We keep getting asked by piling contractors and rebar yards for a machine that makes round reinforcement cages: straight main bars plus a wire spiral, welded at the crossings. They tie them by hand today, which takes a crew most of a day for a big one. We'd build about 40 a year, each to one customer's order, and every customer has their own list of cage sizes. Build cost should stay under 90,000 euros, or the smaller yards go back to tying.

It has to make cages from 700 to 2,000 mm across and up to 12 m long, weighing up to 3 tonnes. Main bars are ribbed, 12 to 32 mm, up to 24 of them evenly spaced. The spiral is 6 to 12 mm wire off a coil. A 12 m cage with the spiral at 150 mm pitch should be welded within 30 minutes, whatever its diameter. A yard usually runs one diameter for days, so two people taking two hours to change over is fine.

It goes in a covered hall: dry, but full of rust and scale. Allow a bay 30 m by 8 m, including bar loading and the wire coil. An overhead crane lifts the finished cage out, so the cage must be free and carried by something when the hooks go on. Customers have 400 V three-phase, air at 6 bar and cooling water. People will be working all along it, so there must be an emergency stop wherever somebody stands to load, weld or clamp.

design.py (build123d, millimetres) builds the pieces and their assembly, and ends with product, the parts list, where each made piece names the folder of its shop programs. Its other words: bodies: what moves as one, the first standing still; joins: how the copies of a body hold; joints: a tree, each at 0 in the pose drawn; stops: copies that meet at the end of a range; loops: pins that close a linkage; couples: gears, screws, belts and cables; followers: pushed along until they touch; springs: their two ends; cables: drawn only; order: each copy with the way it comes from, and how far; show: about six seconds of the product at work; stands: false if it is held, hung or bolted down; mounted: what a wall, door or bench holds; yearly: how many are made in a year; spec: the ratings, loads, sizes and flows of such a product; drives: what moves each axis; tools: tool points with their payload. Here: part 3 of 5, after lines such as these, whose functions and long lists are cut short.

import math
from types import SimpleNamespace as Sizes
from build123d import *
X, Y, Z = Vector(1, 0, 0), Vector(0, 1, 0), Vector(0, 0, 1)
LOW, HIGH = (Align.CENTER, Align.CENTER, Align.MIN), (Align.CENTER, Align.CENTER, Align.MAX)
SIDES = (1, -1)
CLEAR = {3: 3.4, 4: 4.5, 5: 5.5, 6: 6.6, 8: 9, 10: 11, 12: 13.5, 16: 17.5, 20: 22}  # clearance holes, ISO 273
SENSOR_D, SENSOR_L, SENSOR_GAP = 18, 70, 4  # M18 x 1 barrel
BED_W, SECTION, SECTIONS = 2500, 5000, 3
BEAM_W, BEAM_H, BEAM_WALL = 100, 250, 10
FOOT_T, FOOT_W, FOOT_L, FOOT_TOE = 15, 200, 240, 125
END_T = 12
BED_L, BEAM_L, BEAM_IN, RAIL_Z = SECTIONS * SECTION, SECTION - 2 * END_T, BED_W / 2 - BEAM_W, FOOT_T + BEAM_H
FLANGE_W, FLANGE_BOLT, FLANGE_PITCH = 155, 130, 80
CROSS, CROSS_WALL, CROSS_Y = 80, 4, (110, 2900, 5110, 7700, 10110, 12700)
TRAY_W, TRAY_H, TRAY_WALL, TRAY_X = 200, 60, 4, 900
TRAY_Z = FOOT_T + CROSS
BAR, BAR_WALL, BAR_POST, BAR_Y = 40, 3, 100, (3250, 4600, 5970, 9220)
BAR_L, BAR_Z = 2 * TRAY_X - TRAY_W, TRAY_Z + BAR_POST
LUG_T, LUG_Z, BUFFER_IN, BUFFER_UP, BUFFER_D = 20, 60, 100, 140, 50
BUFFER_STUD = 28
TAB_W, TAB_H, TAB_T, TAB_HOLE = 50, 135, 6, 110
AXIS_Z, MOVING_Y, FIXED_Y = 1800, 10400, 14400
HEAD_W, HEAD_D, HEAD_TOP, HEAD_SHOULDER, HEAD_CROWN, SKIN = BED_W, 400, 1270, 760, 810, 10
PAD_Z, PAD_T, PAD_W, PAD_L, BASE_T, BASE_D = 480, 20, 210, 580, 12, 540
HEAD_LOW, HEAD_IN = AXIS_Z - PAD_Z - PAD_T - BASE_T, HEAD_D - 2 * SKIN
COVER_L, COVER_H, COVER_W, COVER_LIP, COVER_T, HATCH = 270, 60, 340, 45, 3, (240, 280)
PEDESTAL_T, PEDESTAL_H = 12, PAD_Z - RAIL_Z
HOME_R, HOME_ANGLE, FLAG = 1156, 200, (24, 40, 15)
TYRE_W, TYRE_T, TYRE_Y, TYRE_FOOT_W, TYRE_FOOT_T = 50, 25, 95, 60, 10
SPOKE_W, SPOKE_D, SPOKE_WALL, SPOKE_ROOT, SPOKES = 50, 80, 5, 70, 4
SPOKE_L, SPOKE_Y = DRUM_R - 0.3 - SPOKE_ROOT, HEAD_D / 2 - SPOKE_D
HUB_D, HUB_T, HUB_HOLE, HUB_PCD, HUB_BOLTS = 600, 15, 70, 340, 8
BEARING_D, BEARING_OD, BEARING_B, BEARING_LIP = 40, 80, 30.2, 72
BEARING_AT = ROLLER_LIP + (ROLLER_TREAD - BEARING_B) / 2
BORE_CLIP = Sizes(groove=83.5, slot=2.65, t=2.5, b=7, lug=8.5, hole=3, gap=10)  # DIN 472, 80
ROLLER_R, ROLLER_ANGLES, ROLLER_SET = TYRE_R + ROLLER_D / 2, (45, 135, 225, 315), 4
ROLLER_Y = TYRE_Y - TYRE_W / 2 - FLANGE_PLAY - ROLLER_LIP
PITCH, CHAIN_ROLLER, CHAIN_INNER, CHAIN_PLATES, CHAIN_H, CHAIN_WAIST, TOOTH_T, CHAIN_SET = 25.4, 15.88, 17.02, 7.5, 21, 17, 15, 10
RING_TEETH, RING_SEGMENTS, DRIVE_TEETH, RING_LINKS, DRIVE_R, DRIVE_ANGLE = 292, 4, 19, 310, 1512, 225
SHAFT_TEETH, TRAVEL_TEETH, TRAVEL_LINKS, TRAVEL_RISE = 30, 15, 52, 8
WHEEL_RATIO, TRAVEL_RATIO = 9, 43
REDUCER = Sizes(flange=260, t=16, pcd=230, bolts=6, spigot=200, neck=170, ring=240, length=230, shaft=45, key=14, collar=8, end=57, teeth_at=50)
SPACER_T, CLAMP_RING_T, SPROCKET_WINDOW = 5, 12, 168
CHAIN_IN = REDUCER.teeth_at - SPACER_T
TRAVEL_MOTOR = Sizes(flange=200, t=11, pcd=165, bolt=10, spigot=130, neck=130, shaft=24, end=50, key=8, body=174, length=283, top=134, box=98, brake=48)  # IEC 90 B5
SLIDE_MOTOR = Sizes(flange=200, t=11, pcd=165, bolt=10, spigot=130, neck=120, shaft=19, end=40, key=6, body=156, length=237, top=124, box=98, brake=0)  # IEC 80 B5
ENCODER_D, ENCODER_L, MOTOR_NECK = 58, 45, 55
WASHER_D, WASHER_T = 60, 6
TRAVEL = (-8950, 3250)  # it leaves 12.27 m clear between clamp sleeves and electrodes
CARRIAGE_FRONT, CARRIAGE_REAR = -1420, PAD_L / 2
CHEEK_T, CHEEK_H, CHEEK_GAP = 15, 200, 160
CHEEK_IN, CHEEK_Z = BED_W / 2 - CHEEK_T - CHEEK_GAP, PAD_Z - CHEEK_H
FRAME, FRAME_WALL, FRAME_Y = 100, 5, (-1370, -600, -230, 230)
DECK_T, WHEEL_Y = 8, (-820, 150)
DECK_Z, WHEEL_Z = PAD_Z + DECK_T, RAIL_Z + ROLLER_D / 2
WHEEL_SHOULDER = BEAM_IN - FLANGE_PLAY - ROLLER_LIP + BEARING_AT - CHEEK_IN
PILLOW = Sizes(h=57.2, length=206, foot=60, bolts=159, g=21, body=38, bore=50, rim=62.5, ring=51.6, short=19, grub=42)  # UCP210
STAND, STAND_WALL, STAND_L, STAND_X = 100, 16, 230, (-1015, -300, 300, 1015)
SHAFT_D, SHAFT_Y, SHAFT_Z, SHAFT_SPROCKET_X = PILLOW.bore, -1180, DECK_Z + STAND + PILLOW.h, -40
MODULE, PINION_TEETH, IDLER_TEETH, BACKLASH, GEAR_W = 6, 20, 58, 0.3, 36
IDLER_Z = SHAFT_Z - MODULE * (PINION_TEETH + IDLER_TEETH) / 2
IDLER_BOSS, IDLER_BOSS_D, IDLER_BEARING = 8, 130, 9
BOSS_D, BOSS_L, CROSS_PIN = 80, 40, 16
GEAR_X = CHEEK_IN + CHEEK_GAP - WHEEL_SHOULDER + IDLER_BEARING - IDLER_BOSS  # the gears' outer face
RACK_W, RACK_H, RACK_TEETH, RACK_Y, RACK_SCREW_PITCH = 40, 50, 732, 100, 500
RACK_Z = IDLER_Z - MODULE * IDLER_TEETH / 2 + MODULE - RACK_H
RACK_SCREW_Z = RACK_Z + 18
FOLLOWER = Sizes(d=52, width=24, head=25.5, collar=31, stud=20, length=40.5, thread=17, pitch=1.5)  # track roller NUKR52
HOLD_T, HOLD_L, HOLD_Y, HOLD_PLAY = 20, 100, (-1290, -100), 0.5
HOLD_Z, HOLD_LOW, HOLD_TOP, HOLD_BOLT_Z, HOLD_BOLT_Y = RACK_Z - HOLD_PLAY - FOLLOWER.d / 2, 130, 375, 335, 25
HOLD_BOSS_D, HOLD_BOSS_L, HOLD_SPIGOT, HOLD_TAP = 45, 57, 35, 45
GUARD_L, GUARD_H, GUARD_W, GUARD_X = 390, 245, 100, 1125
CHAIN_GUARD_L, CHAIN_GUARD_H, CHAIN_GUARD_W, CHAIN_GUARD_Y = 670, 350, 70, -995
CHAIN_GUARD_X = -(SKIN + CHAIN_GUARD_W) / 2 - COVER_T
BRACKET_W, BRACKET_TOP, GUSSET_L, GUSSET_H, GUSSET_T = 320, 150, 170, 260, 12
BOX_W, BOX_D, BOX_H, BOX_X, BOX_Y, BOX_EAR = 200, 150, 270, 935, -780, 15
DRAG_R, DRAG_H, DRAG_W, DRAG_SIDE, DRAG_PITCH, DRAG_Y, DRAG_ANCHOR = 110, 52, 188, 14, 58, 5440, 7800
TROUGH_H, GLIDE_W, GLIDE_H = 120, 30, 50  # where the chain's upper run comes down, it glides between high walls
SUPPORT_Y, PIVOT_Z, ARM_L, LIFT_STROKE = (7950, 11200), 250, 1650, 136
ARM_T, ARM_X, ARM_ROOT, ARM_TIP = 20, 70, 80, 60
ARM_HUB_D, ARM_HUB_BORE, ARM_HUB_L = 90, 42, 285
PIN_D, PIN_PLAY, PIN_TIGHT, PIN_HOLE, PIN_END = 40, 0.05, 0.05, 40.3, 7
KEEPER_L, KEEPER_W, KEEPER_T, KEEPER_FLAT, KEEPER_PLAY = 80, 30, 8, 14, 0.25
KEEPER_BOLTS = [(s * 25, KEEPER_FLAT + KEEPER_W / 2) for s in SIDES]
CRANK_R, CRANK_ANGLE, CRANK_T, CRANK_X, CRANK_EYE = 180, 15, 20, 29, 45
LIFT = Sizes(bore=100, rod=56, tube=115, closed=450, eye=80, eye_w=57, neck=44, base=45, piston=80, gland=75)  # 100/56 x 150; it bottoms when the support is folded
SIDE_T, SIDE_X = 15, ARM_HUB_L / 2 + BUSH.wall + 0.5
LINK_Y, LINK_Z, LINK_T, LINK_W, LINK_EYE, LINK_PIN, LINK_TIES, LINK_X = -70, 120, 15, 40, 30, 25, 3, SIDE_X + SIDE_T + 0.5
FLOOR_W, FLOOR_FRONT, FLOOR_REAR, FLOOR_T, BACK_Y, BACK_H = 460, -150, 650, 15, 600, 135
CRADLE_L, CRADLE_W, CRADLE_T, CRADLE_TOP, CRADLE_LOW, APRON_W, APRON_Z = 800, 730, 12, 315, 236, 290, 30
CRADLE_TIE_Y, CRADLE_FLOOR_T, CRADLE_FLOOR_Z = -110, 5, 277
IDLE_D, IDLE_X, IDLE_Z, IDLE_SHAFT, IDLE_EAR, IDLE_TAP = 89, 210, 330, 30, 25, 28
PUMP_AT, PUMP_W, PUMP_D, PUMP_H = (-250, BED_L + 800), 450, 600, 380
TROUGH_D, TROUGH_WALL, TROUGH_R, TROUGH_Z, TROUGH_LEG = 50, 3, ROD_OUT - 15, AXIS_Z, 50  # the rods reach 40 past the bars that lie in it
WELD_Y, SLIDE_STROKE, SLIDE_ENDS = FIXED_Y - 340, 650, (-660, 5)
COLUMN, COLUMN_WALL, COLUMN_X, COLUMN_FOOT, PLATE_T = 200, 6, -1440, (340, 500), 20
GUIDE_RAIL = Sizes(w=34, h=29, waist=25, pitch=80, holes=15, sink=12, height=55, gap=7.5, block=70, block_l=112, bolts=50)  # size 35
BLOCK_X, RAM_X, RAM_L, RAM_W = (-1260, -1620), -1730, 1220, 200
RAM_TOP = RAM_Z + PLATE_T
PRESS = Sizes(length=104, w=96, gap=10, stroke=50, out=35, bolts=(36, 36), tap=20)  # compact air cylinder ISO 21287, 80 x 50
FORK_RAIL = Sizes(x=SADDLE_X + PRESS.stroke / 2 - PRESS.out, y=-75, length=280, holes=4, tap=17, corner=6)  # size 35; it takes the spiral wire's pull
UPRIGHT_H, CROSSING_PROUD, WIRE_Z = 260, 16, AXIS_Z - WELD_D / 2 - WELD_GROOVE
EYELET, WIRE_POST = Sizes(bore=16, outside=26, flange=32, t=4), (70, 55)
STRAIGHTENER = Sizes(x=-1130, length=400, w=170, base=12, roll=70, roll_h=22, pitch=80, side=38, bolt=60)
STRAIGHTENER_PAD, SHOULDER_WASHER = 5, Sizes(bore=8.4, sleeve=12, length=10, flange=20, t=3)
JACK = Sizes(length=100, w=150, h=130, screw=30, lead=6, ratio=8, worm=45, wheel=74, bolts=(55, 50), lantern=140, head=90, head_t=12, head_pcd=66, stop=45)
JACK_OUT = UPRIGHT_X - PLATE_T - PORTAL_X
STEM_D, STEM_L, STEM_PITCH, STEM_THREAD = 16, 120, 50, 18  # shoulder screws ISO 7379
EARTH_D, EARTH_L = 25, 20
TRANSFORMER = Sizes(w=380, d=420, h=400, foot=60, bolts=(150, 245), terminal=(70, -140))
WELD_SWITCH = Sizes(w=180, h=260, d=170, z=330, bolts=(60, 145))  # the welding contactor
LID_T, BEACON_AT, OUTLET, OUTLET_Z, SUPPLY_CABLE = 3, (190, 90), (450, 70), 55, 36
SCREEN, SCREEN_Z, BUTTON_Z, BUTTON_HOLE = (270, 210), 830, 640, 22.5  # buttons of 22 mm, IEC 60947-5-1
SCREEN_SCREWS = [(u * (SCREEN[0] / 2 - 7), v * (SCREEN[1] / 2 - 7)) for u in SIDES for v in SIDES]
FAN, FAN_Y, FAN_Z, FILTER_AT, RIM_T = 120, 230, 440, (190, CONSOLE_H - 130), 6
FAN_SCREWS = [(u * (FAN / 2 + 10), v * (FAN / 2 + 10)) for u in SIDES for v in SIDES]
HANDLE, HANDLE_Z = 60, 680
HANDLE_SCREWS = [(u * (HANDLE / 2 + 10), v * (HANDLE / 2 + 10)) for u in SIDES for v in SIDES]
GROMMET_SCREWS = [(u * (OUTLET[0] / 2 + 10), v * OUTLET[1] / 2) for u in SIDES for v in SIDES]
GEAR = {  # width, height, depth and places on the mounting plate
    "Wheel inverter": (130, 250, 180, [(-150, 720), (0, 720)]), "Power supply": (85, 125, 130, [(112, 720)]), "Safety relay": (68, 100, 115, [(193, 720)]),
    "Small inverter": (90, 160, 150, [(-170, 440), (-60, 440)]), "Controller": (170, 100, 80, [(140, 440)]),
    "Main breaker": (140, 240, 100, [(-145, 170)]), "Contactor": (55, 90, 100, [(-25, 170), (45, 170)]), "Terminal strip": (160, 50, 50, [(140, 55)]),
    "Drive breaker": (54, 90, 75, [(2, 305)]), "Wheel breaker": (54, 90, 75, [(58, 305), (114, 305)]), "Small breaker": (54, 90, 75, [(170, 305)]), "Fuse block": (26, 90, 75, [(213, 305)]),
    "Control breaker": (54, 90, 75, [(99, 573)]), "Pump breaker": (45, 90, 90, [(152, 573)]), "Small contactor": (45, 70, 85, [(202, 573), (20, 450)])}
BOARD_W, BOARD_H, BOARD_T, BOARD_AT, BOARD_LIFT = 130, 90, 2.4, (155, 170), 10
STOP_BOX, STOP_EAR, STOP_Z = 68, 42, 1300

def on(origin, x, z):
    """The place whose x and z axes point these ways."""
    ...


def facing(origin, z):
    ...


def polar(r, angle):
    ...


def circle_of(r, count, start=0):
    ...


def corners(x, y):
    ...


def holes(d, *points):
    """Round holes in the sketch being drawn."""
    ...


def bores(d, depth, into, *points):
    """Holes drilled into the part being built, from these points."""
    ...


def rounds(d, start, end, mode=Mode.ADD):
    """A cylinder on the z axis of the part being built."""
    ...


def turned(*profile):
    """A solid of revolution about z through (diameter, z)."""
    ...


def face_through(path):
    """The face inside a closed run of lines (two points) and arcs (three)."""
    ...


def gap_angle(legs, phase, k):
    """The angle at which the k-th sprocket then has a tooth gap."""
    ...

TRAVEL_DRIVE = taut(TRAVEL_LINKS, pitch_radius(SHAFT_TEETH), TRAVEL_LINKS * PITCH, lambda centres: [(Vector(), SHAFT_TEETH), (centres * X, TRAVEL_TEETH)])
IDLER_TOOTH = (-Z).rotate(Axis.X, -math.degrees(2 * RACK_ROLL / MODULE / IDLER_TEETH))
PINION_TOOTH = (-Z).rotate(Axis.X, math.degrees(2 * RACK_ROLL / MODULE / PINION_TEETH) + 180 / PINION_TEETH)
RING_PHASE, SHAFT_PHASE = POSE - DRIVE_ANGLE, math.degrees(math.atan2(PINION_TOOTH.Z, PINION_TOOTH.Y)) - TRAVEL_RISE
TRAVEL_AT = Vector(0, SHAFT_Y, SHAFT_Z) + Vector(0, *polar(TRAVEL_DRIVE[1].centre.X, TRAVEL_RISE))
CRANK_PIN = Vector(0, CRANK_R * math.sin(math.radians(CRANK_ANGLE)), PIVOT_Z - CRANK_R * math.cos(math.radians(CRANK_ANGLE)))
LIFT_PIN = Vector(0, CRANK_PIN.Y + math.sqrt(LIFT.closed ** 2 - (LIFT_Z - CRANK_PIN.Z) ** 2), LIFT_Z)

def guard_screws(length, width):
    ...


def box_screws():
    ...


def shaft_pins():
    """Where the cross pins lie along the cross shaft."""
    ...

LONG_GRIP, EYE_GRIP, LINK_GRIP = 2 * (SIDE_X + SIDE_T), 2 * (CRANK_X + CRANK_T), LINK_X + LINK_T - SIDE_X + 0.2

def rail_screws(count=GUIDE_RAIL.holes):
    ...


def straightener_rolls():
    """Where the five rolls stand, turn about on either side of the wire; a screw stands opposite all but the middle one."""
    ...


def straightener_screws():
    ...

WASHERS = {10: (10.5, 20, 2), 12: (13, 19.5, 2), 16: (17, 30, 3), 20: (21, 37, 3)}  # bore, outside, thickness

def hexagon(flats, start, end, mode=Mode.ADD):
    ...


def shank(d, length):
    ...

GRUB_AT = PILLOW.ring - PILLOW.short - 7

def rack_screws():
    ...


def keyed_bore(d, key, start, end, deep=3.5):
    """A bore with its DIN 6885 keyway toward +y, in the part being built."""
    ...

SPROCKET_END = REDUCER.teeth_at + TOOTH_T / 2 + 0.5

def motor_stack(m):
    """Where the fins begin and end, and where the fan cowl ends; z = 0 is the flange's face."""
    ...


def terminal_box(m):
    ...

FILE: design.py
def make_motor_brake(m):
    back = motor_stack(m)[1]
    return turned((0.5 * m.body + 2, back), (0.66 * m.body, back), (0.66 * m.body, back - m.brake), (m.shaft + 4, back - m.brake), (m.shaft + 4, back - 11.3), (0.5 * m.body + 2, back - 11.3))


def make_motor_cowl(m):
    _, back, end = motor_stack(m)
    with BuildPart() as part:
        add(turned((12, end), (m.body - 24, end), (m.body, end + 12), (m.body, back), (0.86 * m.body, back), (0.86 * m.body, back - 3), (m.body - 4, back - 3), (m.body - 4, end + 13), (m.body - 26, end + 2), (12, end + 2)))
        with BuildSketch(Plane.XY.offset(end)):
            with PolarLocations(0.3 * m.body, 12):
                Rectangle(0.18 * m.body, 0.06 * m.body)
        extrude(amount=2, mode=Mode.SUBTRACT)
    return part.part


def make_motor_encoder(m):
    end = motor_stack(m)[2]
    return turned((10.1, end), (ENCODER_D, end), (ENCODER_D, end - ENCODER_L + 3), (ENCODER_D - 6, end - ENCODER_L), (0, end - ENCODER_L), (0, end - 21), (10.1, end - 21))


def cylinder_eye(x, way):
    with BuildPart() as eye:
        with BuildSketch(Plane.XZ):
            with Locations((x, 0)):
                Circle(LIFT.eye / 2)
                with Locations((way * LIFT.neck / 2, 0)):
                    Rectangle(LIFT.neck, 0.8 * LIFT.eye)
                Circle(PIN_D / 2 + 0.1, mode=Mode.SUBTRACT)
        extrude(amount=LIFT.eye_w / 2, both=True)
    return eye.part


LIFT_FRONT = LIFT.closed - LIFT.neck - 12
LIFT_PORTS = (LIFT.neck + LIFT.base + 4, LIFT_FRONT - LIFT.gland)


def make_lift_barrel():  # the rear pin lies along y at the origin
    with BuildPart() as part:
        with Locations(on((0, 0, 0), Y, X)):
            add(turned((0, LIFT.neck), (LIFT.tube, LIFT.neck), (LIFT.tube, LIFT_FRONT), (LIFT.rod + 0.1, LIFT_FRONT), (LIFT.rod + 0.1, LIFT_FRONT - LIFT.gland), (LIFT.bore, LIFT_FRONT - LIFT.gland), (LIFT.bore, LIFT.neck + LIFT.base), (0, LIFT.neck + LIFT.base)))
        with Locations(*[(x, 0, LIFT.bore / 2 + 2) for x in LIFT_PORTS]):  # G1/2 ports with their check valves
            Cylinder(15, 20, align=LOW)
        add(cylinder_eye(0, 1))
    return part.part


def make_lift_rod():
    tail = LIFT.neck + LIFT.base
    with BuildPart() as part:
        with Locations(on((0, 0, 0), Y, X)):
            add(turned((0, tail), (LIFT.bore - 0.1, tail), (LIFT.bore - 0.1, tail + LIFT.piston), (LIFT.rod, tail + LIFT.piston), (LIFT.rod, LIFT.closed - LIFT.neck), (0, LIFT.closed - LIFT.neck)))
        add(cylinder_eye(LIFT.closed, -1))
    return part.part


def make_conveyor_shaft():
    end = CRADLE_L / 2
    half = [(IDLE_SHAFT, end - 40), (50, end - 40), (50, end - 25), (IDLE_SHAFT, end - 25), (IDLE_SHAFT, end), (16, end), (16, end - IDLE_TAP), (0, end - IDLE_TAP)]
    return turned(*half, *[(d, -z) for d, z in reversed(half)])


def make_conveyor_tube():
    end = CRADLE_L / 2
    half = [(IDLE_D, end - 8), (IDLE_D - 6, end - 5), (IDLE_SHAFT + 0.1, end - 5), (IDLE_SHAFT + 0.1, end - 24.9), (50.1, end - 24.9), (50.1, end - 40.1), (IDLE_D - 7, end - 40.1)]
    return turned(*half, *[(d, -z) for d, z in reversed(half)])


def make_pump_unit():
    with BuildPart() as part:
        Box(PUMP_W + 100, PUMP_D, 8, align=LOW)
        Box(PUMP_W, PUMP_D, PUMP_H, align=LOW)
        with Locations((0, PUMP_D / 5, PUMP_H)):
            Cylinder(125, 15, align=LOW)
            Cylinder(95, 300, align=LOW)  # motor
        with Locations((0, -PUMP_D / 3, PUMP_H)):
            Box(240, 110, 110, align=LOW)  # valve block
            with GridLocations(110, 1, 2, 1):
                Box(48, 190, 160, align=LOW)
        bores(14, 8, Z, *corners(PUMP_W / 2 + 25, PUMP_D / 2 - 50))
    return part.part


def make_drag_chain():
    """The chain's bend, which rolls along its tray at half the carriage's speed; its straight runs are drawn with the cables."""
    outer, inner, low = DRAG_R + DRAG_H / 2, DRAG_R - DRAG_H / 2, 8 * DRAG_PITCH
    with BuildPart() as part:
        side = face_through([((0, outer), (-outer, 0), (0, -outer)), ((0, -outer), (low, -outer)), ((low, -outer), (low, -inner)), ((low, -inner), (0, -inner)), ((0, -inner), (-inner, 0), (0, inner)),
                             ((0, inner), (DRAG_PITCH, inner)), ((DRAG_PITCH, inner), (DRAG_PITCH, outer)), ((DRAG_PITCH, outer), (0, outer))])
        for z in (-DRAG_W / 2, DRAG_W / 2 - DRAG_SIDE):
            extrude(Pos(0, 0, z) * side, amount=DRAG_SIDE, dir=Z)
        with BuildSketch():
            for r in (inner + 3.5, outer - 4):
                with PolarLocations(r, 6, 105, 180):
                    Rectangle(5, 0.3 * r)
                with Locations(*[((k + 0.5) * DRAG_PITCH, -r) for k in range(8)], (DRAG_PITCH / 2, r)):
                    Rectangle(0.6 * DRAG_PITCH, 5)
        extrude(amount=(DRAG_W - DRAG_SIDE) / 2, both=True)
    return part.part


def make_buffer():
    return turned((0, -BUFFER_STUD), (10, -BUFFER_STUD), (10, 0), (BUFFER_D, 0), (BUFFER_D, BUFFER_D - 5), (BUFFER_D - 10, BUFFER_D), (0, BUFFER_D))


def make_tube_plug():  # its soft rib is 1 mm over the tube's bore
    bore = TROUGH_D - 2 * TROUGH_WALL
    return turned((0, 0), (bore - 8, 0), (bore - 8, -15), (bore - 2, -15), (bore + 1, -10), (bore + 1, -6), (bore, -6), (bore, 0), (TROUGH_D, 0), (TROUGH_D, 3), (TROUGH_D - 4, 5), (0, 5))


def make_sensor():  # z = 0 is the sensing face
    return turned((0, 0), (SENSOR_D - 2, 0), (SENSOR_D, -1), (SENSOR_D, 10 - SENSOR_L), (12, 10 - SENSOR_L), (12, -SENSOR_L), (0, -SENSOR_L))


def make_lock_nut(d, flats):
    with BuildPart() as part:
        hexagon(flats, 0, 4)
        rounds(d, 0, 4, Mode.SUBTRACT)
    return part.part


def make_junction_box():
    with BuildPart() as part:
        Box(BOX_W, BOX_D + 4 * BOX_EAR, 4, align=LOW)
        with BuildSketch():
            RectangleRounded(BOX_W, BOX_D, 8)
        extrude(amount=BOX_H - 25)
        with BuildSketch(Plane.XY.offset(BOX_H - 25)):
            RectangleRounded(BOX_W + 4, BOX_D + 4, 10)
        extrude(amount=25)
        bores(CLEAR[8], 4, Z, *box_screws())
    return part.part


def rail_section(play):
    w, n, h = GUIDE_RAIL.w / 2 + play, GUIDE_RAIL.waist / 2 + play, GUIDE_RAIL.h
    half = [(w, -play), (w, 0.45 * h), (n, 0.58 * h), (n, 0.68 * h), (w, 0.8 * h), (w, h + play)]
    with BuildSketch(Plane.YZ) as section:
        Polygon(*half, *[(-y, z) for y, z in reversed(half)], align=None)
    return section.sketch


def make_guide_rail():
    with BuildPart() as part:
        extrude(rail_section(0), amount=RAM_L / 2 - 10, both=True)
        with Locations(*[(x, 0, GUIDE_RAIL.h) for x in rail_screws()]):
            CounterBoreHole(CLEAR[8] / 2, 7, GUIDE_RAIL.sink)
    return part.part


def make_fork_rail():
    with BuildPart() as part:
        extrude(rail_section(0), amount=FORK_RAIL.length / 2, both=True)
        bores(8, FORK_RAIL.tap, Z, *[(x, 0) for x in rail_screws(FORK_RAIL.holes)])
    return part.part


def make_guide_block():
    g = GUIDE_RAIL
    with BuildPart() as part:
        with Locations((0, 0, g.gap)):
            Box(g.block_l, g.block - 2, g.height - g.gap - 2, align=LOW)
            Box(g.block_l - 32, g.block, g.height - g.gap, align=LOW)
        extrude(rail_section(0.15), amount=g.block_l, both=True, mode=Mode.SUBTRACT)
        bores(8, 12, -Z, *[(x, y, g.height) for x, y in corners(g.bolts / 2, g.bolts / 2)])
    return part.part


def make_press_body():  # z = 0 is the rear face
    with BuildPart() as part:
        with BuildSketch():
            RectangleRounded(PRESS.w, PRESS.w, 10)
        extrude(amount=PRESS.length)
        rounds(80, 12, PRESS.length - 18, Mode.SUBTRACT)
        rounds(25.1, 12, PRESS.length, Mode.SUBTRACT)
        bores(10, PRESS.tap, Z, *corners(*PRESS.bolts))
    return part.part


def make_press_slide():  # drawn in
    front = PRESS.length + PRESS.gap
    with BuildPart() as part:
        rounds(25, 12, front)
        chamfer(part.edges().sort_by(Axis.Z)[-1], 1)
        rounds(79.9, 12, PRESS.length - 18 - PRESS.stroke)
        bores(12, PRESS.tap, -Z, (0, 0, front))
    return part.part


def make_jack_housing():  # z = 0 is the base, the screw lies along z and the worm along y
    j, middle = JACK, JACK.length / 2
    with BuildPart() as part:
        Box(j.w, j.h, 14, align=LOW)
        rounds(j.wheel + 16, 0, j.length)
        with Locations(on((j.worm, 0, middle), X, Y)):
            add(turned((0, -38), (56, -38), (56, j.h / 2 + 5), (96, j.h / 2 + 20), (96, j.lantern - 16), (SLIDE_MOTOR.flange, j.lantern - 16), (SLIDE_MOTOR.flange, j.lantern), (SLIDE_MOTOR.spigot, j.lantern), (SLIDE_MOTOR.spigot, j.lantern - 5), (0, j.lantern - 5)))
            add(turned((0, -30.1), (15.1, -30.1), (15.1, 69.9), (36.1, 69.9), (36.1, j.lantern - 9.9), (SLIDE_MOTOR.shaft + 10, j.lantern - 9.9), (SLIDE_MOTOR.shaft + 10, j.lantern), (0, j.lantern)), mode=Mode.SUBTRACT)
            bores(10, 16, -Z, *[(x, y, j.lantern) for x, y in circle_of(SLIDE_MOTOR.pcd / 2, 4, 45)])
        rounds(j.wheel + 0.1, middle - 20.1, middle + 20.1, Mode.SUBTRACT)
        rounds(j.screw + 0.4, 0, j.length, Mode.SUBTRACT)
        bores(10, 14, Z, *corners(*j.bolts))
    return part.part


def make_jack_worm():  # along z
    with BuildPart() as part:
        rounds(15, -30, 70)
        rounds(36, 70, JACK.lantern - 10)
        keyed_bore(SLIDE_MOTOR.shaft, SLIDE_MOTOR.key, JACK.lantern - SLIDE_MOTOR.end - 1, JACK.lantern)
    return part.part


def make_jack_nut():
    return turned((JACK.screw + 0.1, -20), (JACK.wheel, -20), (JACK.wheel, 20), (JACK.screw + 0.1, 20))


def make_jack_screw():  # z = 0 is the head's face; a stop collar meets the housing at each end of the stroke
    tail = JACK_OUT + JACK.length + SLIDE_ENDS[1]
    with BuildPart() as part:
        rounds(JACK.head, 0, JACK.head_t)
        rounds(JACK.screw, 0, tail)
        rounds(JACK.stop, 0, JACK_OUT + SLIDE_ENDS[0])
        rounds(JACK.stop, tail, tail + 20)
        bores(CLEAR[8], JACK.head_t, Z, *circle_of(JACK.head_pcd / 2, 4, 45))
    return part.part


def make_eyelet():  # z = 0 is under the flange, where the wire enters
    e = EYELET
    return turned((e.bore + 3, -PLATE_T), (e.outside - 1, -PLATE_T), (e.outside, 0.5 - PLATE_T), (e.outside, 0), (e.flange, 0), (e.flange, e.t), (e.bore + 8, e.t), (e.bore, -e.t), (e.bore, e.t - PLATE_T))


def make_straightener():  # the wire runs along x; its rolls and their setting screws are drawn as one with the base
    s, wire = STRAIGHTENER, WIRE_Z - RAM_TOP - STRAIGHTENER_PAD
    low, high = wire - s.roll_h / 2, wire + s.roll_h / 2
    with BuildPart() as part:
        Box(s.length, s.w, s.base, align=LOW)
        for x, side in straightener_rolls():
            with Locations((x, side * s.side, 0)):
                add(turned((0, s.base), (30, s.base), (30, low), (s.roll, low), (s.roll, wire - 7), (s.roll - 8, wire), (s.roll, wire + 7), (s.roll, high), (24, high), (24, high + 6), (0, high + 6)))
            if side > 0:
                with Locations((x, s.w / 2 - 5, s.base)):
                    Box(30, 10, s.roll_h, align=LOW)
                with Locations(facing((x, s.w / 2, wire), Y)):
                    Cylinder(8, 10, align=LOW)
        bores(SHOULDER_WASHER.sleeve + 0.2, s.base, Z, *straightener_screws())
    return part.part


def make_welding_contactor():
    w = WELD_SWITCH
    with BuildPart() as part:
        Box(w.w - 30, w.h + 4 * BOX_EAR, 4, align=LOW)
        with BuildSketch():
            RectangleRounded(w.w, w.h, 8)
        extrude(amount=w.d)
        bores(CLEAR[8], 4, Z, *corners(*w.bolts))
    return part.part


def make_transformer():
    t = TRANSFORMER
    with BuildPart() as part:
        Box(t.w, t.d + 2 * t.foot, 10, align=LOW)
        with BuildSketch():
            RectangleRounded(t.w, t.d, 25)
        extrude(amount=t.h)
        with Locations((0, t.d / 4, t.h)):
            Box(260, 170, 110, align=LOW)  # thyristor switch
        with Locations(*[(s * t.terminal[0], t.terminal[1], t.h) for s in SIDES]):
            Box(70, 70, 30, align=LOW)  # secondary terminals
        bores(12, 25, -Z, *[(s * t.terminal[0], t.terminal[1], t.h + 30) for s in SIDES])
        bores(CLEAR[16], 10, Z, *corners(*t.bolts))
    return part.part


LUG_PALM, LUG_REACH, WELD_CABLE = 6, 95, 32
RING_PALM, RING_REACH, ELBOW_H, ELBOW_REACH = 1.5, 30, 11, 25


def make_ring_terminal():  # the palm lies on z = 0, the barrel points along +x
    with BuildPart() as part:
        with BuildSketch():
            SlotCenterPoint((5, 0), (10, 0), 16)
            holes(8.4, (0, 0))
        extrude(amount=RING_PALM)
        with Locations(on((14, 0, 4.5), Y, X)):
            Cylinder(4, RING_REACH - 14, align=LOW)
    return part.part


def make_hose_elbow():  # the thread points to -z, the hose leaves along +x
    with BuildPart() as part:
        hexagon(14, 0, ELBOW_H + 7)
        rounds(10, -10, 0)
        with Locations(on((0, 0, ELBOW_H), Y, X)):
            Cylinder(6.5, ELBOW_REACH, align=LOW)
            Cylinder(2.5, ELBOW_REACH, align=LOW, mode=Mode.SUBTRACT)
        rounds(6, -10, ELBOW_H + 4, Mode.SUBTRACT)
    return part.part


def make_shoulder_screw():  # z = 0 is the shoulder's end
    with BuildPart() as part:
        add(shank(12, STEM_THREAD))
        rounds(STEM_D, 0, STEM_L)
        rounds(24, STEM_L, STEM_L + 11)
        hexagon(8, STEM_L + 5, STEM_L + 11, Mode.SUBTRACT)
    return part.part


def make_cable_lug():  # the palm lies on z = 0, the barrel points along +x
    with BuildPart() as part:
        with BuildSketch():
            with Locations((15, 0)):
                RectangleRounded(60, 30, 5)
            holes(13, (0, 0))
        extrude(amount=LUG_PALM)
        with Locations(on((40, 0, WELD_CABLE / 2 + 2), Y, X)):
            Cylinder(WELD_CABLE / 2 + 2, LUG_REACH - 40, align=LOW)
    return part.part


def eared_case(w, h, d):
    """A case on z = 0 with a fixing ear at each end of y."""
    with BuildPart() as part:
        Box(min(w, 30), h + 32, 3, align=LOW)
        Box(w, h, 0.7 * d, align=LOW)
        with BuildSketch():
            RectangleRounded(w, 0.7 * h, 3)
        extrude(amount=d)
        bores(CLEAR[5], 3, Z, (0, h / 2 + 9), (0, -h / 2 - 9))
    return part.part


def make_switchgear(name):
    return eared_case(*GEAR[name][:3])


def make_stop_box():
    return eared_case(STOP_BOX, 2 * STOP_EAR - 18, 53)


def make_stop_head():
    return turned((0, 53), (28, 53), (28, 72), (40, 74), (40, 84), (30, 92), (0, 92))


def make_air_valve():
    return eared_case(35, 2 * STOP_EAR - 18, 45)


def make_touch_screen():
    with BuildPart() as part:
        with BuildSketch():
            RectangleRounded(*SCREEN, 6)
            holes(CLEAR[4], *SCREEN_SCREWS)
        extrude(amount=RIM_T)
        Box(SCREEN[0] - 32, SCREEN[1] - 32, 40, align=HIGH)
        with Locations((0, 0, RIM_T)):
            Box(SCREEN[0] - 50, SCREEN[1] - 50, 1, align=HIGH, mode=Mode.SUBTRACT)
    return part.part

def make_filter_fan():
    with BuildPart() as part:
        with BuildSketch():
            RectangleRounded(FAN + 40, FAN + 40, 8)
            holes(CLEAR[4], *FAN_SCREWS)
            with GridLocations(1, 10, 1, 11):
                SlotOverall(FAN - 10, 6, mode=Mode.SUBTRACT)
        extrude(amount=RIM_T)
        with BuildSketch():
            RectangleRounded(FAN, FAN, 4)
            Circle(FAN / 2 - 3, mode=Mode.SUBTRACT)
            Circle(FAN / 6)
            with PolarLocations(FAN / 3, 4, 45):
                Rectangle(FAN / 2.5, 4)
        extrude(amount=-45)
    return part.part


def make_outlet_filter():
    with BuildPart() as part:
        with BuildSketch():
            RectangleRounded(FAN + 40, FAN + 40, 8)
            holes(CLEAR[4], *FAN_SCREWS)
            with GridLocations(1, 10, 1, 11):
                SlotOverall(FAN - 10, 6, mode=Mode.SUBTRACT)
        extrude(amount=RIM_T)
        with BuildSketch():
            RectangleRounded(FAN, FAN, 4)  # filter mat
        extrude(amount=-20)
    return part.part


def make_breaker_handle():
    with BuildPart() as part:
        with BuildSketch():
            RectangleRounded(HANDLE + 40, HANDLE + 40, 8)
            holes(CLEAR[4], *HANDLE_SCREWS)
        extrude(amount=RIM_T)
        rounds(HANDLE, 0, 16)
        with BuildSketch():
            SlotOverall(HANDLE + 30, 18, rotation=90)
        extrude(amount=36)
        with BuildSketch():
            RectangleRounded(HANDLE, HANDLE, 4)
        extrude(amount=-30)
    return part.part


def make_cable_grommet():
    with BuildPart() as part:
        with BuildSketch():
            RectangleRounded(OUTLET[0] + 40, OUTLET[1] + 20, 8)
            holes(CLEAR[4], *GROMMET_SCREWS)
        extrude(amount=RIM_T)
        with BuildSketch():
            RectangleRounded(OUTLET[0], OUTLET[1] - 14, 8)
        extrude(amount=3 * RIM_T)
        with BuildSketch():
            RectangleRounded(OUTLET[0] - 30, SUPPLY_CABLE + 1, 3)
        extrude(amount=3 * RIM_T, mode=Mode.SUBTRACT)
    return part.part


def panel_unit(*head):
    """A unit for a 22 mm panel hole, with the head's profile from its rim to the axis."""
    return turned((0, -45), (20, -45), (20, -20), (22, -20), (22, 0), *head)


def make_push_button():
    return panel_unit((30, 0), (30, 9), (24, 9), (24, 13), (0, 13))


def make_emergency_stop():
    return panel_unit((30, 0), (30, 18), (40, 20), (40, 30), (30, 38), (0, 38))


def make_beacon():
    return panel_unit((50, 0), (50, 8), (25, 12), (25, 70), (130, 85), (130, 200), (110, 225), (0, 235))


def make_board_spacer():
    with BuildPart() as part:
        hexagon(5.5, 0, BOARD_LIFT)
        rounds(3, -6, 0)
        rounds(3, BOARD_LIFT - 7, BOARD_LIFT, Mode.SUBTRACT)
    return part.part


# ---------------------------------------------------------------- assembly

PLACES, BODIES, JOINS, JOINTS, LOOPS, COUPLES, DRIVES, STOPS, TOOLS, CABLES = {}, {"frame": []}, [], [], [], [], [], [], [], []
HERE = Location()


def listed(vector):
    return [round(v, 5) + 0.0 for v in vector]


def copies_of(*names):
    return [f"{name}-{k + 1}" for name in names for k in range(len(PLACES[name]))]


def copies(name, piece):
    return [place * piece for place in PLACES[name]]


def join(kind, copy, *others):
    JOINS.extend([copy, other, kind] for other in others)


class Stage:
    """A sub-assembly: where it stands, the body that its pieces belong to, and its steps in order. Moves lead from a piece's place outward."""

    def __init__(self, place, body, steps):
        self.place, self.body, self.steps = place, body, steps

    def aside(self, place=HERE, body=None):
        return Stage(self.place * place, body or self.body, [])

    def within(self, place=HERE, body=None):
        return Stage(self.place * place, body or self.body, self.steps)

    def at(self, *point):
        return (self.place * Pos(*point)).position

    def way(self, vector):
        return self.at(vector) - self.place.position

    def add(self, name, place=HERE, body=None):
        PLACES.setdefault(name, []).append(self.place * place)
        BODIES.setdefault(body or self.body, []).append(copies_of(name)[-1])
        return copies_of(name)[-1]

    def step(self, put, *moves, **words):
        if len(moves) > 1:
            words["path"] = [listed(self.way(move)) for move in moves]
        elif moves:
            words.update({"from": listed(self.way(moves[0].normalized())), "travel": round(moves[0].length)})
        self.steps.append({"put": list(put), **words})
        return list(put)

    def put(self, name, place=HERE, *moves, weld=(), body=None):
        copy, = self.step([self.add(name, place, body)], *moves)
        join("weld", copy, *weld)
        return copy

    def several(self, name, places, *moves, weld=()):
        put = self.step([self.add(name, place) for place in places], *moves)
        for other in weld:
            join("weld", other, *put)
        return put

    def screws(self, name, head, points, *then):
        """Screws or nuts whose heads face one way."""
        length = int(name.partition("x")[2] or 15)
        return self.several(name, [facing(p, head) for p in points], head * (length + (2 if then else 25)), *then)

    def take(self, name, group, *moves):
        self.steps.append({"group": name, "steps": group.steps})
        self.step([f"@{name}"], *moves)

    def joint(self, kind, moves, at, axis, name=None, **words):
        JOINTS.append({"name": name or moves, "type": kind, "on": self.body, "moves": moves, "at": listed(self.at(at)), "axis": listed(self.way(axis)), **words})


def across(x, y=0, z=0):
    """A plate that stands along the bed, with its thickness to the right of x."""
    return on((x, y, z), Y, X)


def upright(x, y, z=0):
    """A plate that stands across the bed, with its thickness in front of y."""
    return on((x, y, z), X, -Y)


def foot(x, y, way):
    return on((x, y, 0 if way > 0 else FOOT_T), way * X, way * Z)


def seat(stage, weld):
    """The pads that a head stands on."""
    return [stage.put("Seat pad", on((0, 0, PAD_Z), s * X, Z), 100 * Z, weld=weld[s]) for s in SIDES]


def sensor(stage, name, place, proud, plate):
    """An M18 sensor between two nuts; its face stands proud of the plate."""
    mount = stage.within(place)
    mount.put(name, HERE, -80 * Z)
    mount.put("Sensor nut", Pos(0, 0, -proud - plate - 4), -60 * Z)
    mount.put("Sensor nut", Pos(0, 0, -proud), (proud + 5) * Z)
    return mount.at(0, 0, -SENSOR_L), mount.way(-Z)


def stop_station(stage, name, place):
    """An emergency stop on a wall; its cable enters at the place's -x."""
    wall = stage.within(place)
    wall.step([wall.add("Stop box"), wall.add("Stop box head")], 50 * Z)
    wall.screws("Screw M5x8", Z, [(0, s * STOP_EAR, 3) for s in SIDES])
    LEADS[f"{name} stop"] = wall.at(-STOP_BOX / 2, 0, 25), wall.way(-X)


def shims(stage, middle, way, gap, move):
    """The rings that fill what an axle leaves of the gap between its two plates."""
    stage.several("Shim ring", [facing(middle + s * way * gap / 2, -s * way) for s in SIDES], move)


def travel_ends():
    """Each end of the travel, the way its buffers point, and where the hold-downs meet them."""
    return [(end, way, MOVING_Y + TRAVEL[end] + HOLD_Y[end] - way * HOLD_L / 2) for end, way in enumerate(SIDES)]


def earth_on(stage, name, place, plate):
    """An earth wire's terminal, bolted to a boss that is welded on the plate."""
    spot = stage.within(place)
    spot.put("Earth boss", HERE, 30 * Z, weld=[plate])
    spot.put("Ring terminal", Pos(0, 0, EARTH_L), 20 * Z)
    spot.screws("Bolt M8x16", Z, [(0, 0, EARTH_L + RING_PALM)])
    LEADS[f"{name} earth"] = spot.at(RING_REACH, 0, EARTH_L + 4), spot.way(X)


def build_bed_section(machine, k):
    bed, middle = machine.aside(Pos(0, k * SECTION, 0)), FOOT_T + BEAM_H / 2
    beam = lambda s: on((s * (BED_W - BEAM_W) / 2, (SECTION - s * BEAM_L) / 2, middle), s * Y, Z)
    beams = {1: bed.put("Bed beam", beam(1))}
    members = bed.several("Cross member", [Pos(-BEAM_IN, y % SECTION, FOOT_T + CROSS / 2) for y in CROSS_Y if y // SECTION == k], -100 * X, weld=[beams[1]])
    beams[-1] = bed.put("Bed beam", beam(-1), -100 * X, weld=members)
    for y, out, shut in ((END_T, -Y, k == 0), (SECTION, Y, k == SECTIONS - 1)):
        if shut:
            plate = bed.put("End plate", upright(0, y, middle), 100 * out, weld=beams.values())
        for s in SIDES:
            if not shut:
                bed.put("Joint flange", on((s * BEAM_IN, y, middle), s * X, -Y), 100 * out, weld=[beams[s]])
    trays = {}
    for s in SIDES:
        ends = [foot(s * BED_W / 2, 0, -s) if k == 0 else foot(s * BEAM_IN, 100, s), foot(s * BED_W / 2, SECTION - FOOT_L, -s) if k == SECTIONS - 1 else foot(s * BEAM_IN, SECTION - FOOT_L - 100, s)]
        bed.several("Foot", [*ends, foot(s * BEAM_IN, (SECTION - FOOT_L) / 2, s)], -50 * Z, weld=[beams[s]])
        trays[s] = bed.put("Chain trough" if k and s > 0 else "Tray", on((s * TRAY_X, END_T, TRAY_Z), Y, Z), 200 * Z, weld=members)
    if k:
        inside, start = (TRAY_W - GLIDE_W) / 2 - TRAY_WALL, DRAG_ANCHOR - SECTION if k == 1 else END_T
        bed.several("Glide bar", [on((TRAY_X + s * inside, start, TRAY_Z + TRAY_WALL + GLIDE_H / 2), Y, Z) for s in SIDES], 150 * Z, weld=[trays[1]])
    whole, bars = bed.within(Pos(0, -k * SECTION, 0)), []
    for y in [y for y in BAR_Y if y // SECTION == k]:
        posts = [whole.put("Bar post", on((s * (BAR_L - BAR) / 2, y, TRAY_Z), Z, X), 200 * Z, weld=[trays[s]]) for s in SIDES]
        bars.append(whole.put("Cross bar", Pos(-BAR_L / 2, y, BAR_Z + BAR / 2), 100 * Z, weld=posts))
    if k == 0:
        whole.put("Hanger plate", across(-END_T / 2, BAR_Y[0], BAR_Z), -200 * Z, weld=bars)
    if k == SECTIONS - 1:
        earth_on(whole, "bed", on((TRAY_X + TRAY_W / 2, BED_L, middle), -Z, Y), plate)
        pedestal, z = whole.within(Pos(0, FIXED_Y, 0)), RAIL_Z + PEDESTAL_H / 2
        plates = pedestal.several("Pedestal plate", [upright(0, y, z) for y in (PEDESTAL_T - HEAD_D / 2, HEAD_D / 2)], 100 * Z, weld=beams.values())
        ribs = {s: pedestal.several("Pedestal rib", [across(s * x - PEDESTAL_T / 2, 0, z) for x in (BEAM_IN + 2 * PEDESTAL_T, BED_W / 2 - 2 * PEDESTAL_T)], 250 * Z, weld=plates) for s in SIDES}
        seat(pedestal, {s: plates + ribs[s] for s in SIDES})
    for end, way, face in travel_ends():
        if face // SECTION == k:
            y = face - way * BUFFER_D
            for s in SIDES:
                whole.put("Stop lug", on((s * BEAM_IN, y - (way + s) * LUG_T / 2, LUG_Z), -s * X, s * Y), 250 * Z, weld=[beams[s]])
            whole.put("Sensor tab", across(-TRAY_X - TRAY_W / 2 - TAB_T, face + way * TAB_W / 2, TRAY_Z), 200 * Z, weld=[trays[-1]])
            reach = CHEEK_IN - CHEEK_T - HOLD_T - SENSOR_GAP  # it senses the left hold-down
            LEADS[f"limit {end}"] = sensor(whole, "Proximity switch", facing((-reach, face + way * TAB_W / 2, TRAY_Z + TAB_HOLE), -X), reach - TRAY_X - TRAY_W / 2 - TAB_T, TAB_T)
            STOPS.append({"joint": "travel", "at": TRAVEL[end], "between": [f"Hold-down-{end + 1}", f"Buffer-{2 * end + 1}"]})
    machine.take(f"bed section {k + 1}", bed, *([500 * Z] if k else []))
    if k:
        bolts = [(s * (BEAM_IN + FLANGE_BOLT), middle + j * FLANGE_PITCH) for s in SIDES for j in (-1, 0, 1)]
        machine.screws("Bolt M16x45", -Y, [(x, k * SECTION - END_T, z) for x, z in bolts])
        machine.screws("Nut M16", Y, [(x, k * SECTION + END_T, z) for x, z in bolts])


def build_racks(machine):
    for s in SIDES:
        machine.put("Rack", across(s * (BEAM_IN - RACK_W / 2) - RACK_W / 2, RACK_Y, RACK_Z), 200 * Z)
        machine.screws("Bolt M12x50", -s * X, [(s * (BEAM_IN - RACK_W), y, RACK_SCREW_Z) for y in rack_screws()])
    for _, way, face in travel_ends():
        machine.screws("Buffer", way * Y, [(s * (BEAM_IN - BUFFER_IN), face - way * BUFFER_D, LUG_Z + BUFFER_UP) for s in SIDES])


def pin_through(stage, name, grip, y, z, up=Z):
    """A pin across the bed, with its keeper plate on the right."""
    spot = stage.within(on((0, y, z), up.cross(X), X))
    spot.put(name, HERE, (grip + 30) * Z)
    spot.put("Keeper plate", Pos(0, 0, grip / 2), 10 * Y, 60 * Z)
    spot.screws("Bolt M10x20", Z, [(*p, grip / 2 + KEEPER_T) for p in KEEPER_BOLTS])


def clip_on(stage, name, place, travel, holder):
    clip = stage.put(name, place, travel)
    join("snap", clip, holder)
    return clip


def link_pins(stage, y, sides):
    for s, side in zip(SIDES, sides):
        pin = stage.put("Link pin", facing((s * SIDE_X, y, LINK_Z), s * X), -40 * s * X)
        join("press", pin, side)
        clip_on(stage, "Circlip 25", facing((s * (SIDE_X + LINK_GRIP), y, LINK_Z), s * X), 20 * s * X, pin)


def lift_for(radius):
    """The stroke that brings a support's rollers under a cage of this radius."""
    rise = AXIS_Z - IDLE_Z - math.sqrt((radius + IDLE_D / 2) ** 2 - IDLE_X ** 2)
    pin = PIVOT_Z * Z + (CRANK_PIN - PIVOT_Z * Z).rotate(Axis.X, -math.degrees(math.asin(rise / ARM_L)))
    return round((pin - LIFT_PIN).length - LIFT.closed)


def build_support(machine, k):
    names = Sizes(**{part: f"{part} {k + 1}" for part in ("arm", "link", "cradle", "barrel", "rod", "lift")})
    base, pair = machine.aside(Pos(0, SUPPORT_Y[k], 0)), lambda inner, t: (inner, -inner - t)
    floor = base.put("Support floor")
    back = base.put("Support back", upright(0, BACK_Y + SIDE_T, FLOOR_T), 100 * Z, weld=[floor])
    base.several("Cylinder lug", [across(x) for x in pair(CRANK_X, CRANK_T)], 200 * Z, weld=[floor, back])
    sides = base.several("Support side", [across(x) for x in pair(SIDE_X, SIDE_T)], 200 * Z, weld=[floor, back])

    links = base.aside(Pos(0, LINK_Y, LINK_Z), names.link)
    first = links.put("Link", on((LINK_X, 0, 0), -Y, X))
    ties = links.several("Link tie", [Pos(-LINK_X, -(j + 0.5) * ARM_L / LINK_TIES, 0) for j in range(LINK_TIES)], -50 * X, weld=[first])
    links.put("Link", on((-LINK_X, 0, 0), -Y, -X), -50 * X, weld=ties)
    base.take(f"links {k + 1}", links, 400 * Z)
    link_pins(base, LINK_Y, sides)

    arm = base.aside(body=names.arm)
    hub = arm.put("Arm hub", across(0, 0, PIVOT_Z))
    for s in SIDES:
        arm.put("Crank plate", on((s * CRANK_X, 0, PIVOT_Z), (CRANK_PIN - PIVOT_Z * Z).normalized(), s * X), 200 * s * X, weld=[hub])
    plate = lambda s: on((s * ARM_X, 0, PIVOT_Z), -Y, s * X)
    first = arm.put("Arm plate", plate(1), 150 * X, weld=[hub])
    ties = arm.several("Arm tie", [Pos(-ARM_X, -j * ARM_L / 3, PIVOT_Z) for j in (1, 2)], 150 * Z, weld=[first])
    tip = arm.put("Arm hub", across(0, -ARM_L, PIVOT_Z), 300 * X, weld=[first])
    arm.put("Arm plate", plate(-1), -150 * X, weld=[hub, tip, *ties])
    for s in SIDES:
        for y, eye in ((0, hub), (-ARM_L, tip)):
            join("press", arm.put("Flanged bush", facing((s * ARM_HUB_L / 2, y, PIVOT_Z), s * X), 40 * s * X), eye)
    along = (CRANK_PIN - LIFT_PIN).normalized()
    cylinder = arm.within(on(LIFT_PIN, along, along.cross(X)), names.barrel)
    barrel, rod = cylinder.step([cylinder.add("Lift barrel"), cylinder.add("Lift rod", HERE, names.rod)], -200 * X)
    pin_through(arm, "Eye pin", EYE_GRIP, CRANK_PIN.Y, CRANK_PIN.Z, Z.rotate(Axis.X, CRANK_ANGLE))
    base.take(f"arm {k + 1}", arm, 400 * Z)
    pin_through(base, "Long pin", LONG_GRIP, 0, PIVOT_Z)
    pin_through(base, "Long pin", LONG_GRIP, LIFT_PIN.Y, LIFT_PIN.Z)

    cradle, end = base.aside(Pos(0, -ARM_L, 0), names.cradle), CRADLE_L / 2
    front = cradle.put("Cradle front", upright(0, -end))
    sides = cradle.several("Cradle side", [across(x) for x in pair(SIDE_X, SIDE_T)], 100 * Y, weld=[front])
    cradle.put("Cradle tie", Pos(-SIDE_X, CRADLE_TIE_Y, CRADLE_LOW + BAR / 2), 150 * Z, weld=sides)
    for s, side in zip(SIDES, sides):
        rail = cradle.put("Cradle rail", on((s * (CRADLE_W - BAR) / 2, -end, CRADLE_TOP - BAR / 2), Y, Z), 100 * Y, weld=[front])
        web = cradle.put("Cradle floor", on((s * (SIDE_X + SIDE_T), 0, CRADLE_FLOOR_Z), s * X, Z), 100 * Z, weld=[front, side, rail])
        cradle.put("Cradle wing", on((0, end + (s + 1) * CRADLE_T / 2, 0), s * X, -s * Y), 100 * Y, weld=[side, rail, web])
    for s, hand in zip(SIDES, ("right", "left")):
        place, body = facing((s * IDLE_X, 0, IDLE_Z), Y), f"{hand} roller {k + 1}"
        cradle.step([cradle.add("Conveyor shaft", place), cradle.add("Conveyor tube", place, body)], 100 * Z)
        for t in SIDES:
            cradle.screws("Bolt M16x35", t * Y, [(s * IDLE_X, t * (end + CRADLE_T), IDLE_Z)])
    base.take(f"cradle {k + 1}", cradle, 400 * Z)
    pin_through(base.within(body=names.cradle), "Long pin", LONG_GRIP, -ARM_L, PIVOT_Z, -Z)
    link_pins(base.within(body=names.cradle), LINK_Y - ARM_L, sides)
    machine.take(f"support {k + 1}", base, 600 * Z)

    base.joint("hinge", names.arm, PIVOT_Z * Z, X)
    base.joint("hinge", names.link, (0, LINK_Y, LINK_Z), X)
    base.joint("hinge", names.barrel, LIFT_PIN, X)
    arm.joint("hinge", names.cradle, (0, -ARM_L, PIVOT_Z), X)
    cylinder.joint("slide", names.rod, LIFT_FRONT * X, X, names.lift, range=[0, LIFT_STROKE], after={"travel": TRAVEL[0]})  # the controller lifts it once the carriage has passed
    for s, hand in zip(SIDES, ("right", "left")):
        cradle.joint("hinge", f"{hand} roller {k + 1}", (s * IDLE_X, 0, IDLE_Z), Y)
    LOOPS.append({"between": [names.rod, names.arm], "at": listed(base.at(CRANK_PIN)), "axis": [1, 0, 0]})
    LOOPS.append({"between": [names.link, names.cradle], "at": listed(cradle.at(0, LINK_Y, LINK_Z)), "axis": [1, 0, 0]})
    DRIVES.append({"joint": names.lift, "by": [barrel, rod], "rated": 196000, "peak": 196000, "speed": 12})  # 250 bar, 5.7 l/min
    STOPS.append({"joint": names.lift, "at": 0, "between": [rod, barrel]})
    TOOLS.append({"on": side, "at": listed(cradle.at(0, 0, IDLE_Z)), "payload_kg": 1800})
    LEADS[f"{names.lift} position"] = cylinder.at(LIFT.closed / 2, *polar(LIFT.tube / 2, 128))
    LEADS[names.lift] = [cylinder.at(x, 0, LIFT.bore / 2 + 22) for x in LIFT_PORTS]


def wheel_on(axle_stage, axle, name, place, bearing_at, body):
    """A roller or gear with its bearing, pressed onto an axle whose end lies toward the place's +z."""
    spot, wheel = axle_stage.within(place), axle_stage.aside(place, body)
    rim = wheel.put(name)
    outer, inner = wheel.step([wheel.add("Bearing outer ring", Pos(0, 0, bearing_at)), spot.add("Bearing inner ring", Pos(0, 0, bearing_at))], -80 * Z)
    clip_on(wheel, "Bore circlip", Pos(0, 0, bearing_at - BORE_CLIP.t), -50 * Z, rim)
    spot.take(body, wheel, 160 * Z)
    clip_on(spot, "Circlip 40", Pos(0, 0, bearing_at + BEARING_B), 100 * Z, axle)
    join("press", outer, rim)
    join("press", inner, axle)
    return rim


def motor_on(stage, kind, m, rotor_body):
    """A flange motor with its shaft along the stage's +z."""
    parts = ["stator", "rotor", *["brake"] * bool(m.brake), "cowl", "encoder"]
    stator, rotor, *_ = stage.step([stage.add(f"{kind} motor {part}", body=rotor_body if part == "rotor" else None) for part in parts], -(m.end + 10) * Z)
    for x, y in circle_of(m.pcd / 2, 4, 45):
        stage.screws(f"Bolt M{m.bolt}x{5 * m.bolt // 2}", -Z, [(x, y, -m.t)], Vector(x, y).normalized() * 50)
    stage.joint("hinge", rotor_body, (0, 0, 0), Z)
    LEADS[f"{rotor_body} power"] = stage.at(terminal_box(m)), stage.way(Y)
    LEADS[f"{rotor_body} brake"] = stage.at(terminal_box(m) - m.box / 3 * Z), stage.way(Y)
    LEADS[f"{rotor_body} encoder"] = stage.at(0, ENCODER_D / 2, motor_stack(m)[2] - ENCODER_L / 2), stage.way(Y)
    return [stator, rotor]


def geared_motor(stage, name, kind, m, ratio, turn):
    """A cycloidal reducer with its sprocket and motor, bolted to the plate that lies on the stage's z = 0."""
    unit, sprocket_body, rotor_body = stage.aside(Pos(0, 0, -SPACER_T)), f"{name} sprocket", f"{name} rotor"
    output = unit.within(Rot(0, 0, turn), sprocket_body)
    _, shaft, eccentric = unit.step([unit.add(f"{kind} reducer housing"), output.add(f"{kind} reducer output"), unit.add(f"{kind} reducer eccentric", body=rotor_body)])
    sprocket = output.put(f"{kind} sprocket", HERE, 60 * Z)
    output.put("Shaft washer", Pos(0, 0, SPROCKET_END), 20 * Z)
    output.put("Lock washer", Pos(0, 0, SPROCKET_END + WASHER_T), 20 * Z)
    output.screws("Bolt M12x30", Z, [(0, 0, SPROCKET_END + WASHER_T + WASHERS[12][2])])
    unit.put("Reducer spacer", HERE, 100 * Z)
    stage.take(f"{name} reducer", unit, -80 * Z)
    up = Vector(*[stage.way(axis).Z for axis in (X, Y, Z)])
    stage.put("Clamp ring", Pos(0, 0, SKIN), 80 * Z, 1500 * up)
    for x, y in circle_of(REDUCER.pcd / 2, REDUCER.bolts, 30):
        stage.screws("Bolt M10x45", -Z, [(x, y, -SPACER_T - REDUCER.t)], Vector(x, y).normalized() * 20)
    stage.joint("hinge", sprocket_body, (0, 0, 0), Z)
    COUPLES.append({"follows": rotor_body, "drive": sprocket_body, "ratio": -ratio, "between": [eccentric, shaft], "unit": True})
    return sprocket, motor_on(stage.within(Pos(0, 0, -SPACER_T - REDUCER.length)), kind, m, rotor_body)


def pillow_block(stage, place, body):
    """A pillow block, pushed on along the place's +z."""
    spot = stage.within(place)
    return spot, [spot.add("Pillow block"), spot.add("Pillow ring", body=body)]


def fix_pillow_block(spot, body):
    feet = [(s * PILLOW.bolts / 2, PILLOW.g - PILLOW.h, 0) for s in SIDES]
    spot.screws("Washer M16", Y, feet)
    spot.screws("Bolt M16x40", Y, [(x, y + WASHERS[16][2], z) for x, y, z in feet])
    spot.within(body=body).screws("Set screw M8x8", Y, [(0, PILLOW.bore / 2 + 8, GRUB_AT)])


def covered(stage, name, sides, width, screws, group):
    """A folded cover with its two sides, screwed down toward the stage's -y."""
    cover = stage.aside()
    top = cover.put(name)
    for s, side in zip(SIDES, sides):
        cover.put(side, on((0, 0, s * width / 2), s * X, s * Z), 30 * s * Z, weld=[top])
    stage.take(group, cover, 400 * Y)
    stage.screws("Screw M6x10", Y, [(u, COVER_T, v) for u, v in screws])


def build_carriage(machine):
    car = machine.aside(Pos(0, MOVING_Y, 0), "carriage")
    cheek = lambda s, x: across(s * (x + CHEEK_T / 2) - CHEEK_T / 2)
    inner = {1: car.put("Carriage cheek", cheek(1, CHEEK_IN - CHEEK_T))}
    tubes = car.several("Frame tube", [Pos(CHEEK_T - CHEEK_IN, y, PAD_Z - FRAME / 2) for y in FRAME_Y], -100 * X, weld=[inner[1]])
    inner[-1], outer = car.put("Carriage cheek", cheek(-1, CHEEK_IN - CHEEK_T), -100 * X, weld=tubes), {}
    for s in SIDES:
        ends = car.several("Cheek end", [upright(s * (CHEEK_IN + CHEEK_GAP / 2), y, CHEEK_Z + CHEEK_H / 2) for y in (CARRIAGE_FRONT + CHEEK_T, CARRIAGE_REAR)], 100 * s * X, weld=[inner[s]])
        outer[s] = car.put("Carriage cheek", cheek(s, CHEEK_IN + CHEEK_GAP), 100 * s * X, weld=ends)
    deck = car.put("Deck", Pos(0, 0, PAD_Z), 100 * Z, weld=[*outer.values(), *tubes[:2]])
    seat(car, {s: [inner[s], outer[s]] for s in SIDES})
    car.several("Bearing stand", [on((x, SHAFT_Y - STAND_L / 2, DECK_Z + STAND / 2), Y, Z) for x in STAND_X], 100 * Z, weld=[deck])
    bracket = car.put("Motor bracket", across(-SKIN / 2, TRAVEL_AT.Y, TRAVEL_AT.Z), 100 * Z, weld=[deck])
    car.several("Gusset", [upright(SKIN / 2, TRAVEL_AT.Y + s * (BRACKET_W - GUSSET_T) / 2 + GUSSET_T / 2, DECK_Z) for s in SIDES], 100 * Z, weld=[deck, bracket])

    idlers = []
    for s, hand in zip(SIDES, ("right", "left")):
        sets = [("Flanged roller", y, WHEEL_Z, s, BEARING_AT, f"{hand} {end} wheel") for y, end in zip(WHEEL_Y, ("front", "rear"))] + [("Idler gear", SHAFT_Y, IDLER_Z, -s, IDLER_BEARING, f"{hand} idler")]
        for name, y, z, way, bearing_at, body in sets:
            middle = Vector(s * (CHEEK_IN + CHEEK_GAP / 2), y, z)
            axle = car.aside(on(middle - way * CHEEK_GAP / 2 * X, IDLER_TOOTH, way * X))
            rim = wheel_on(axle, axle.put("Wheel axle"), name, Pos(0, 0, WHEEL_SHOULDER - bearing_at), bearing_at, body)
            car.take(f"{body} set", axle, -400 * Z)
            shims(car, middle, X, CHEEK_GAP, -200 * Z)
            for t in SIDES:
                car.screws("Bolt M20x40", t * X, [middle + t * (CHEEK_GAP / 2 + CHEEK_T) * X])
            car.joint("hinge", body, middle, X)
        idlers.append(rim)
        COUPLES.append({"follows": body, "drive": "travel", "ratio": -round(360 / (math.pi * MODULE * IDLER_TEETH), 6), "between": [rim, f"Rack-{len(idlers)}"]})

    shaft, along = car.aside(Pos(0, SHAFT_Y, SHAFT_Z), "cross shaft"), lambda x, way: on((x, 0, 0), PINION_TOOTH, way * X)
    bar = shaft.put("Cross shaft", on((-GEAR_X, 0, 0), X, PINION_TOOTH))
    chain_wheel = shaft.aside(along(SHAFT_SPROCKET_X - TOOTH_T / 2, -1))
    boss = chain_wheel.put("Sprocket boss")
    large = chain_wheel.put("Shaft sprocket", Pos(0, 0, -TOOTH_T), -30 * Z, weld=[boss])
    shaft.take("chain wheel", chain_wheel, -1200 * X)
    blocks = []
    for x in sorted(STAND_X, key=abs):
        s = math.copysign(1, x)
        spot, parts = pillow_block(shaft.within(body="carriage"), on((x, 0, 0), -s * Y, -s * X), "cross shaft")
        shaft.step(parts, s * (GEAR_X + 50 - abs(x)) * X)
        blocks.append(Stage(spot.place, "carriage", car.steps))
    pinions = [shaft.put("Pinion", along(s * GEAR_X, -s), 100 * s * X) for s in SIDES]
    for pin in shaft.several("Cross pin", [facing(x * X - PINION_TOOTH * BOSS_D / 2, PINION_TOOTH) for x in shaft_pins()], 100 * PINION_TOOTH):
        join("press", pin, bar)
    car.take("cross shaft", shaft, 300 * Z)
    for spot in blocks:
        fix_pillow_block(spot, "cross shaft")
    car.joint("hinge", "cross shaft", (0, SHAFT_Y, SHAFT_Z), X)

    rise = Y.rotate(Axis.X, TRAVEL_RISE)
    small, motor = geared_motor(car.within(on(TRAVEL_AT + SKIN / 2 * X, -rise, -X)), "travel", "Travel", TRAVEL_MOTOR, TRAVEL_RATIO, 180 - gap_angle(TRAVEL_DRIVE, SHAFT_PHASE, 1))
    chain, = car.step([car.add("Travel chain", on((SHAFT_SPROCKET_X, SHAFT_Y, SHAFT_Z), rise, X))], in_place="wound")  # laid round open and shut with its joining link
    COUPLES.append({"follows": "cross shaft", "drive": "right idler", "ratio": -IDLER_TEETH / PINION_TEETH, "between": [pinions[0], idlers[0]]})
    COUPLES.append({"follows": "travel sprocket", "drive": "cross shaft", "between": [small, large], "belt": chain})
    DRIVES.append({"joint": "travel", "by": motor, "rated": 12000, "peak": 18000, "speed": 104, "brake": True})
    earth_on(car, "carriage", Pos(BOX_X - BOX_W, BOX_Y - 50, DECK_Z), deck)
    car.put("Junction box", Pos(BOX_X, BOX_Y, DECK_Z), 100 * Z)
    car.screws("Screw M8x12", Z, [(BOX_X + x, BOX_Y + y, DECK_Z + 4) for x, y in box_screws()])

    machine.take("carriage", car, 800 * Z)
    car = machine.within(Pos(0, MOVING_Y, 0), "carriage")
    for s, hand in zip(SIDES, ("right", "left")):
        x = s * (CHEEK_IN - CHEEK_T - HOLD_T)
        for y, end, out in zip(HOLD_Y, ("front", "rear"), (-400 * Y, 700 * Y)):
            lug, body = car.aside(on((x, y, 0), s * Y, s * X)), f"{hand} {end} track roller"
            plate = lug.put("Hold-down")
            lug.put("Hold-down boss", Pos(0, HOLD_Z, HOLD_T), 40 * Z, weld=[plate])
            roller = lug.within(Pos(0, HOLD_Z, HOLD_T + HOLD_BOSS_L))
            roller.step([roller.add("Track roller stud"), roller.add("Track roller ring", body=body)], 60 * Z)
            roller.joint("hinge", body, FOLLOWER.head / 2 * Z, Z)
            car.take(f"{hand} {end} hold-down", lug, -20 * s * X, out)
            car.screws("Bolt M16x35", -s * X, [(x, y + t * HOLD_BOLT_Y, HOLD_BOLT_Z) for t in SIDES], out)
    build_head(car, "pulling wheel", 1)
    for s, hand in zip(SIDES, ("right", "left")):
        covered(car.within(on((s * GUARD_X, SHAFT_Y, DECK_Z), s * Y, s * X)), "Gear guard", ("Guard outer side", "Guard inner side"), GUARD_W, guard_screws(GUARD_L, GUARD_W), f"{hand} guard")
    covered(car.within(across(CHAIN_GUARD_X, CHAIN_GUARD_Y, DECK_Z)), "Chain guard", ("Chain guard right side", "Chain guard left side"), CHAIN_GUARD_W, guard_screws(CHAIN_GUARD_L, CHAIN_GUARD_W), "chain guard")


def roller_sets(head, name, angles, way):
    for angle in angles:
        x, z = polar(ROLLER_R, angle)
        axle = head.aside(Pos(x, 0, z))
        bar = axle.put("Roller axle", facing((0, 0, 0), Y))
        for s, end in zip(SIDES, ("rear", "front")):
            body = f"{name} {end} roller at {angle}"
            wheel_on(axle, bar, "Flanged roller", facing((0, s * ROLLER_Y, 0), s * Y), BEARING_AT, body)
            axle.joint("hinge", body, (0, s * TYRE_Y, 0), Y)
        head.take(f"{name} rollers at {angle}", axle, 1100 * way)
        shims(head, Vector(x, 0, z), Y, HEAD_IN, 1100 * way)
        for s in SIDES:
            head.screws("Bolt M20x35", s * Y, [(x, s * HEAD_D / 2, z)])


def build_wheel(wheel):
    """The wheel lies about the stage's z, with its template toward +z."""
    spun = lambda angle, z=0: Pos(0, 0, z) * Rot(0, 0, angle)
    out = lambda angle: Vector(*polar(1, angle))
    halves = [wheel.put("Drum half")]
    halves.append(wheel.put("Drum half", spun(180), -100 * Y, weld=halves))
    for z in (-TYRE_Y, TYRE_Y):
        first = wheel.put("Tyre half", spun(90, z), -1200 * X, weld=halves)
        wheel.put("Tyre half", spun(270, z), 1200 * X, weld=[first, *halves])
    side = CHAIN_IN - HEAD_D / 2 - TOOTH_T / 2
    ring = [wheel.put("Ring segment", spun(k * 90, side), 400 * out(k * 90 + 45), weld=[halves[k // 2]]) for k in range(RING_SEGMENTS)]
    wheel.put("Home flag", spun(45, side - FLAG[2]) * Pos(HOME_R, 0, 0), -50 * Z, weld=ring[:1])
    star = wheel.aside()
    disc = star.put("Hub disc", spun(0, SPOKE_Y - HUB_T))
    spokes = star.several("Spoke", [spun(k * 90, SPOKE_Y + SPOKE_D / 2) * Pos(SPOKE_ROOT, 0, 0) for k in range(SPOKES)], 100 * Z, weld=[disc])
    star.put("Hub disc", spun(0, HEAD_D / 2), 100 * Z, weld=spokes)
    wheel.take(f"{wheel.body} spokes", star, 200 * Z)
    for k, spoke in enumerate(spokes):
        join("weld", spoke, halves[k // 2])
    return ring
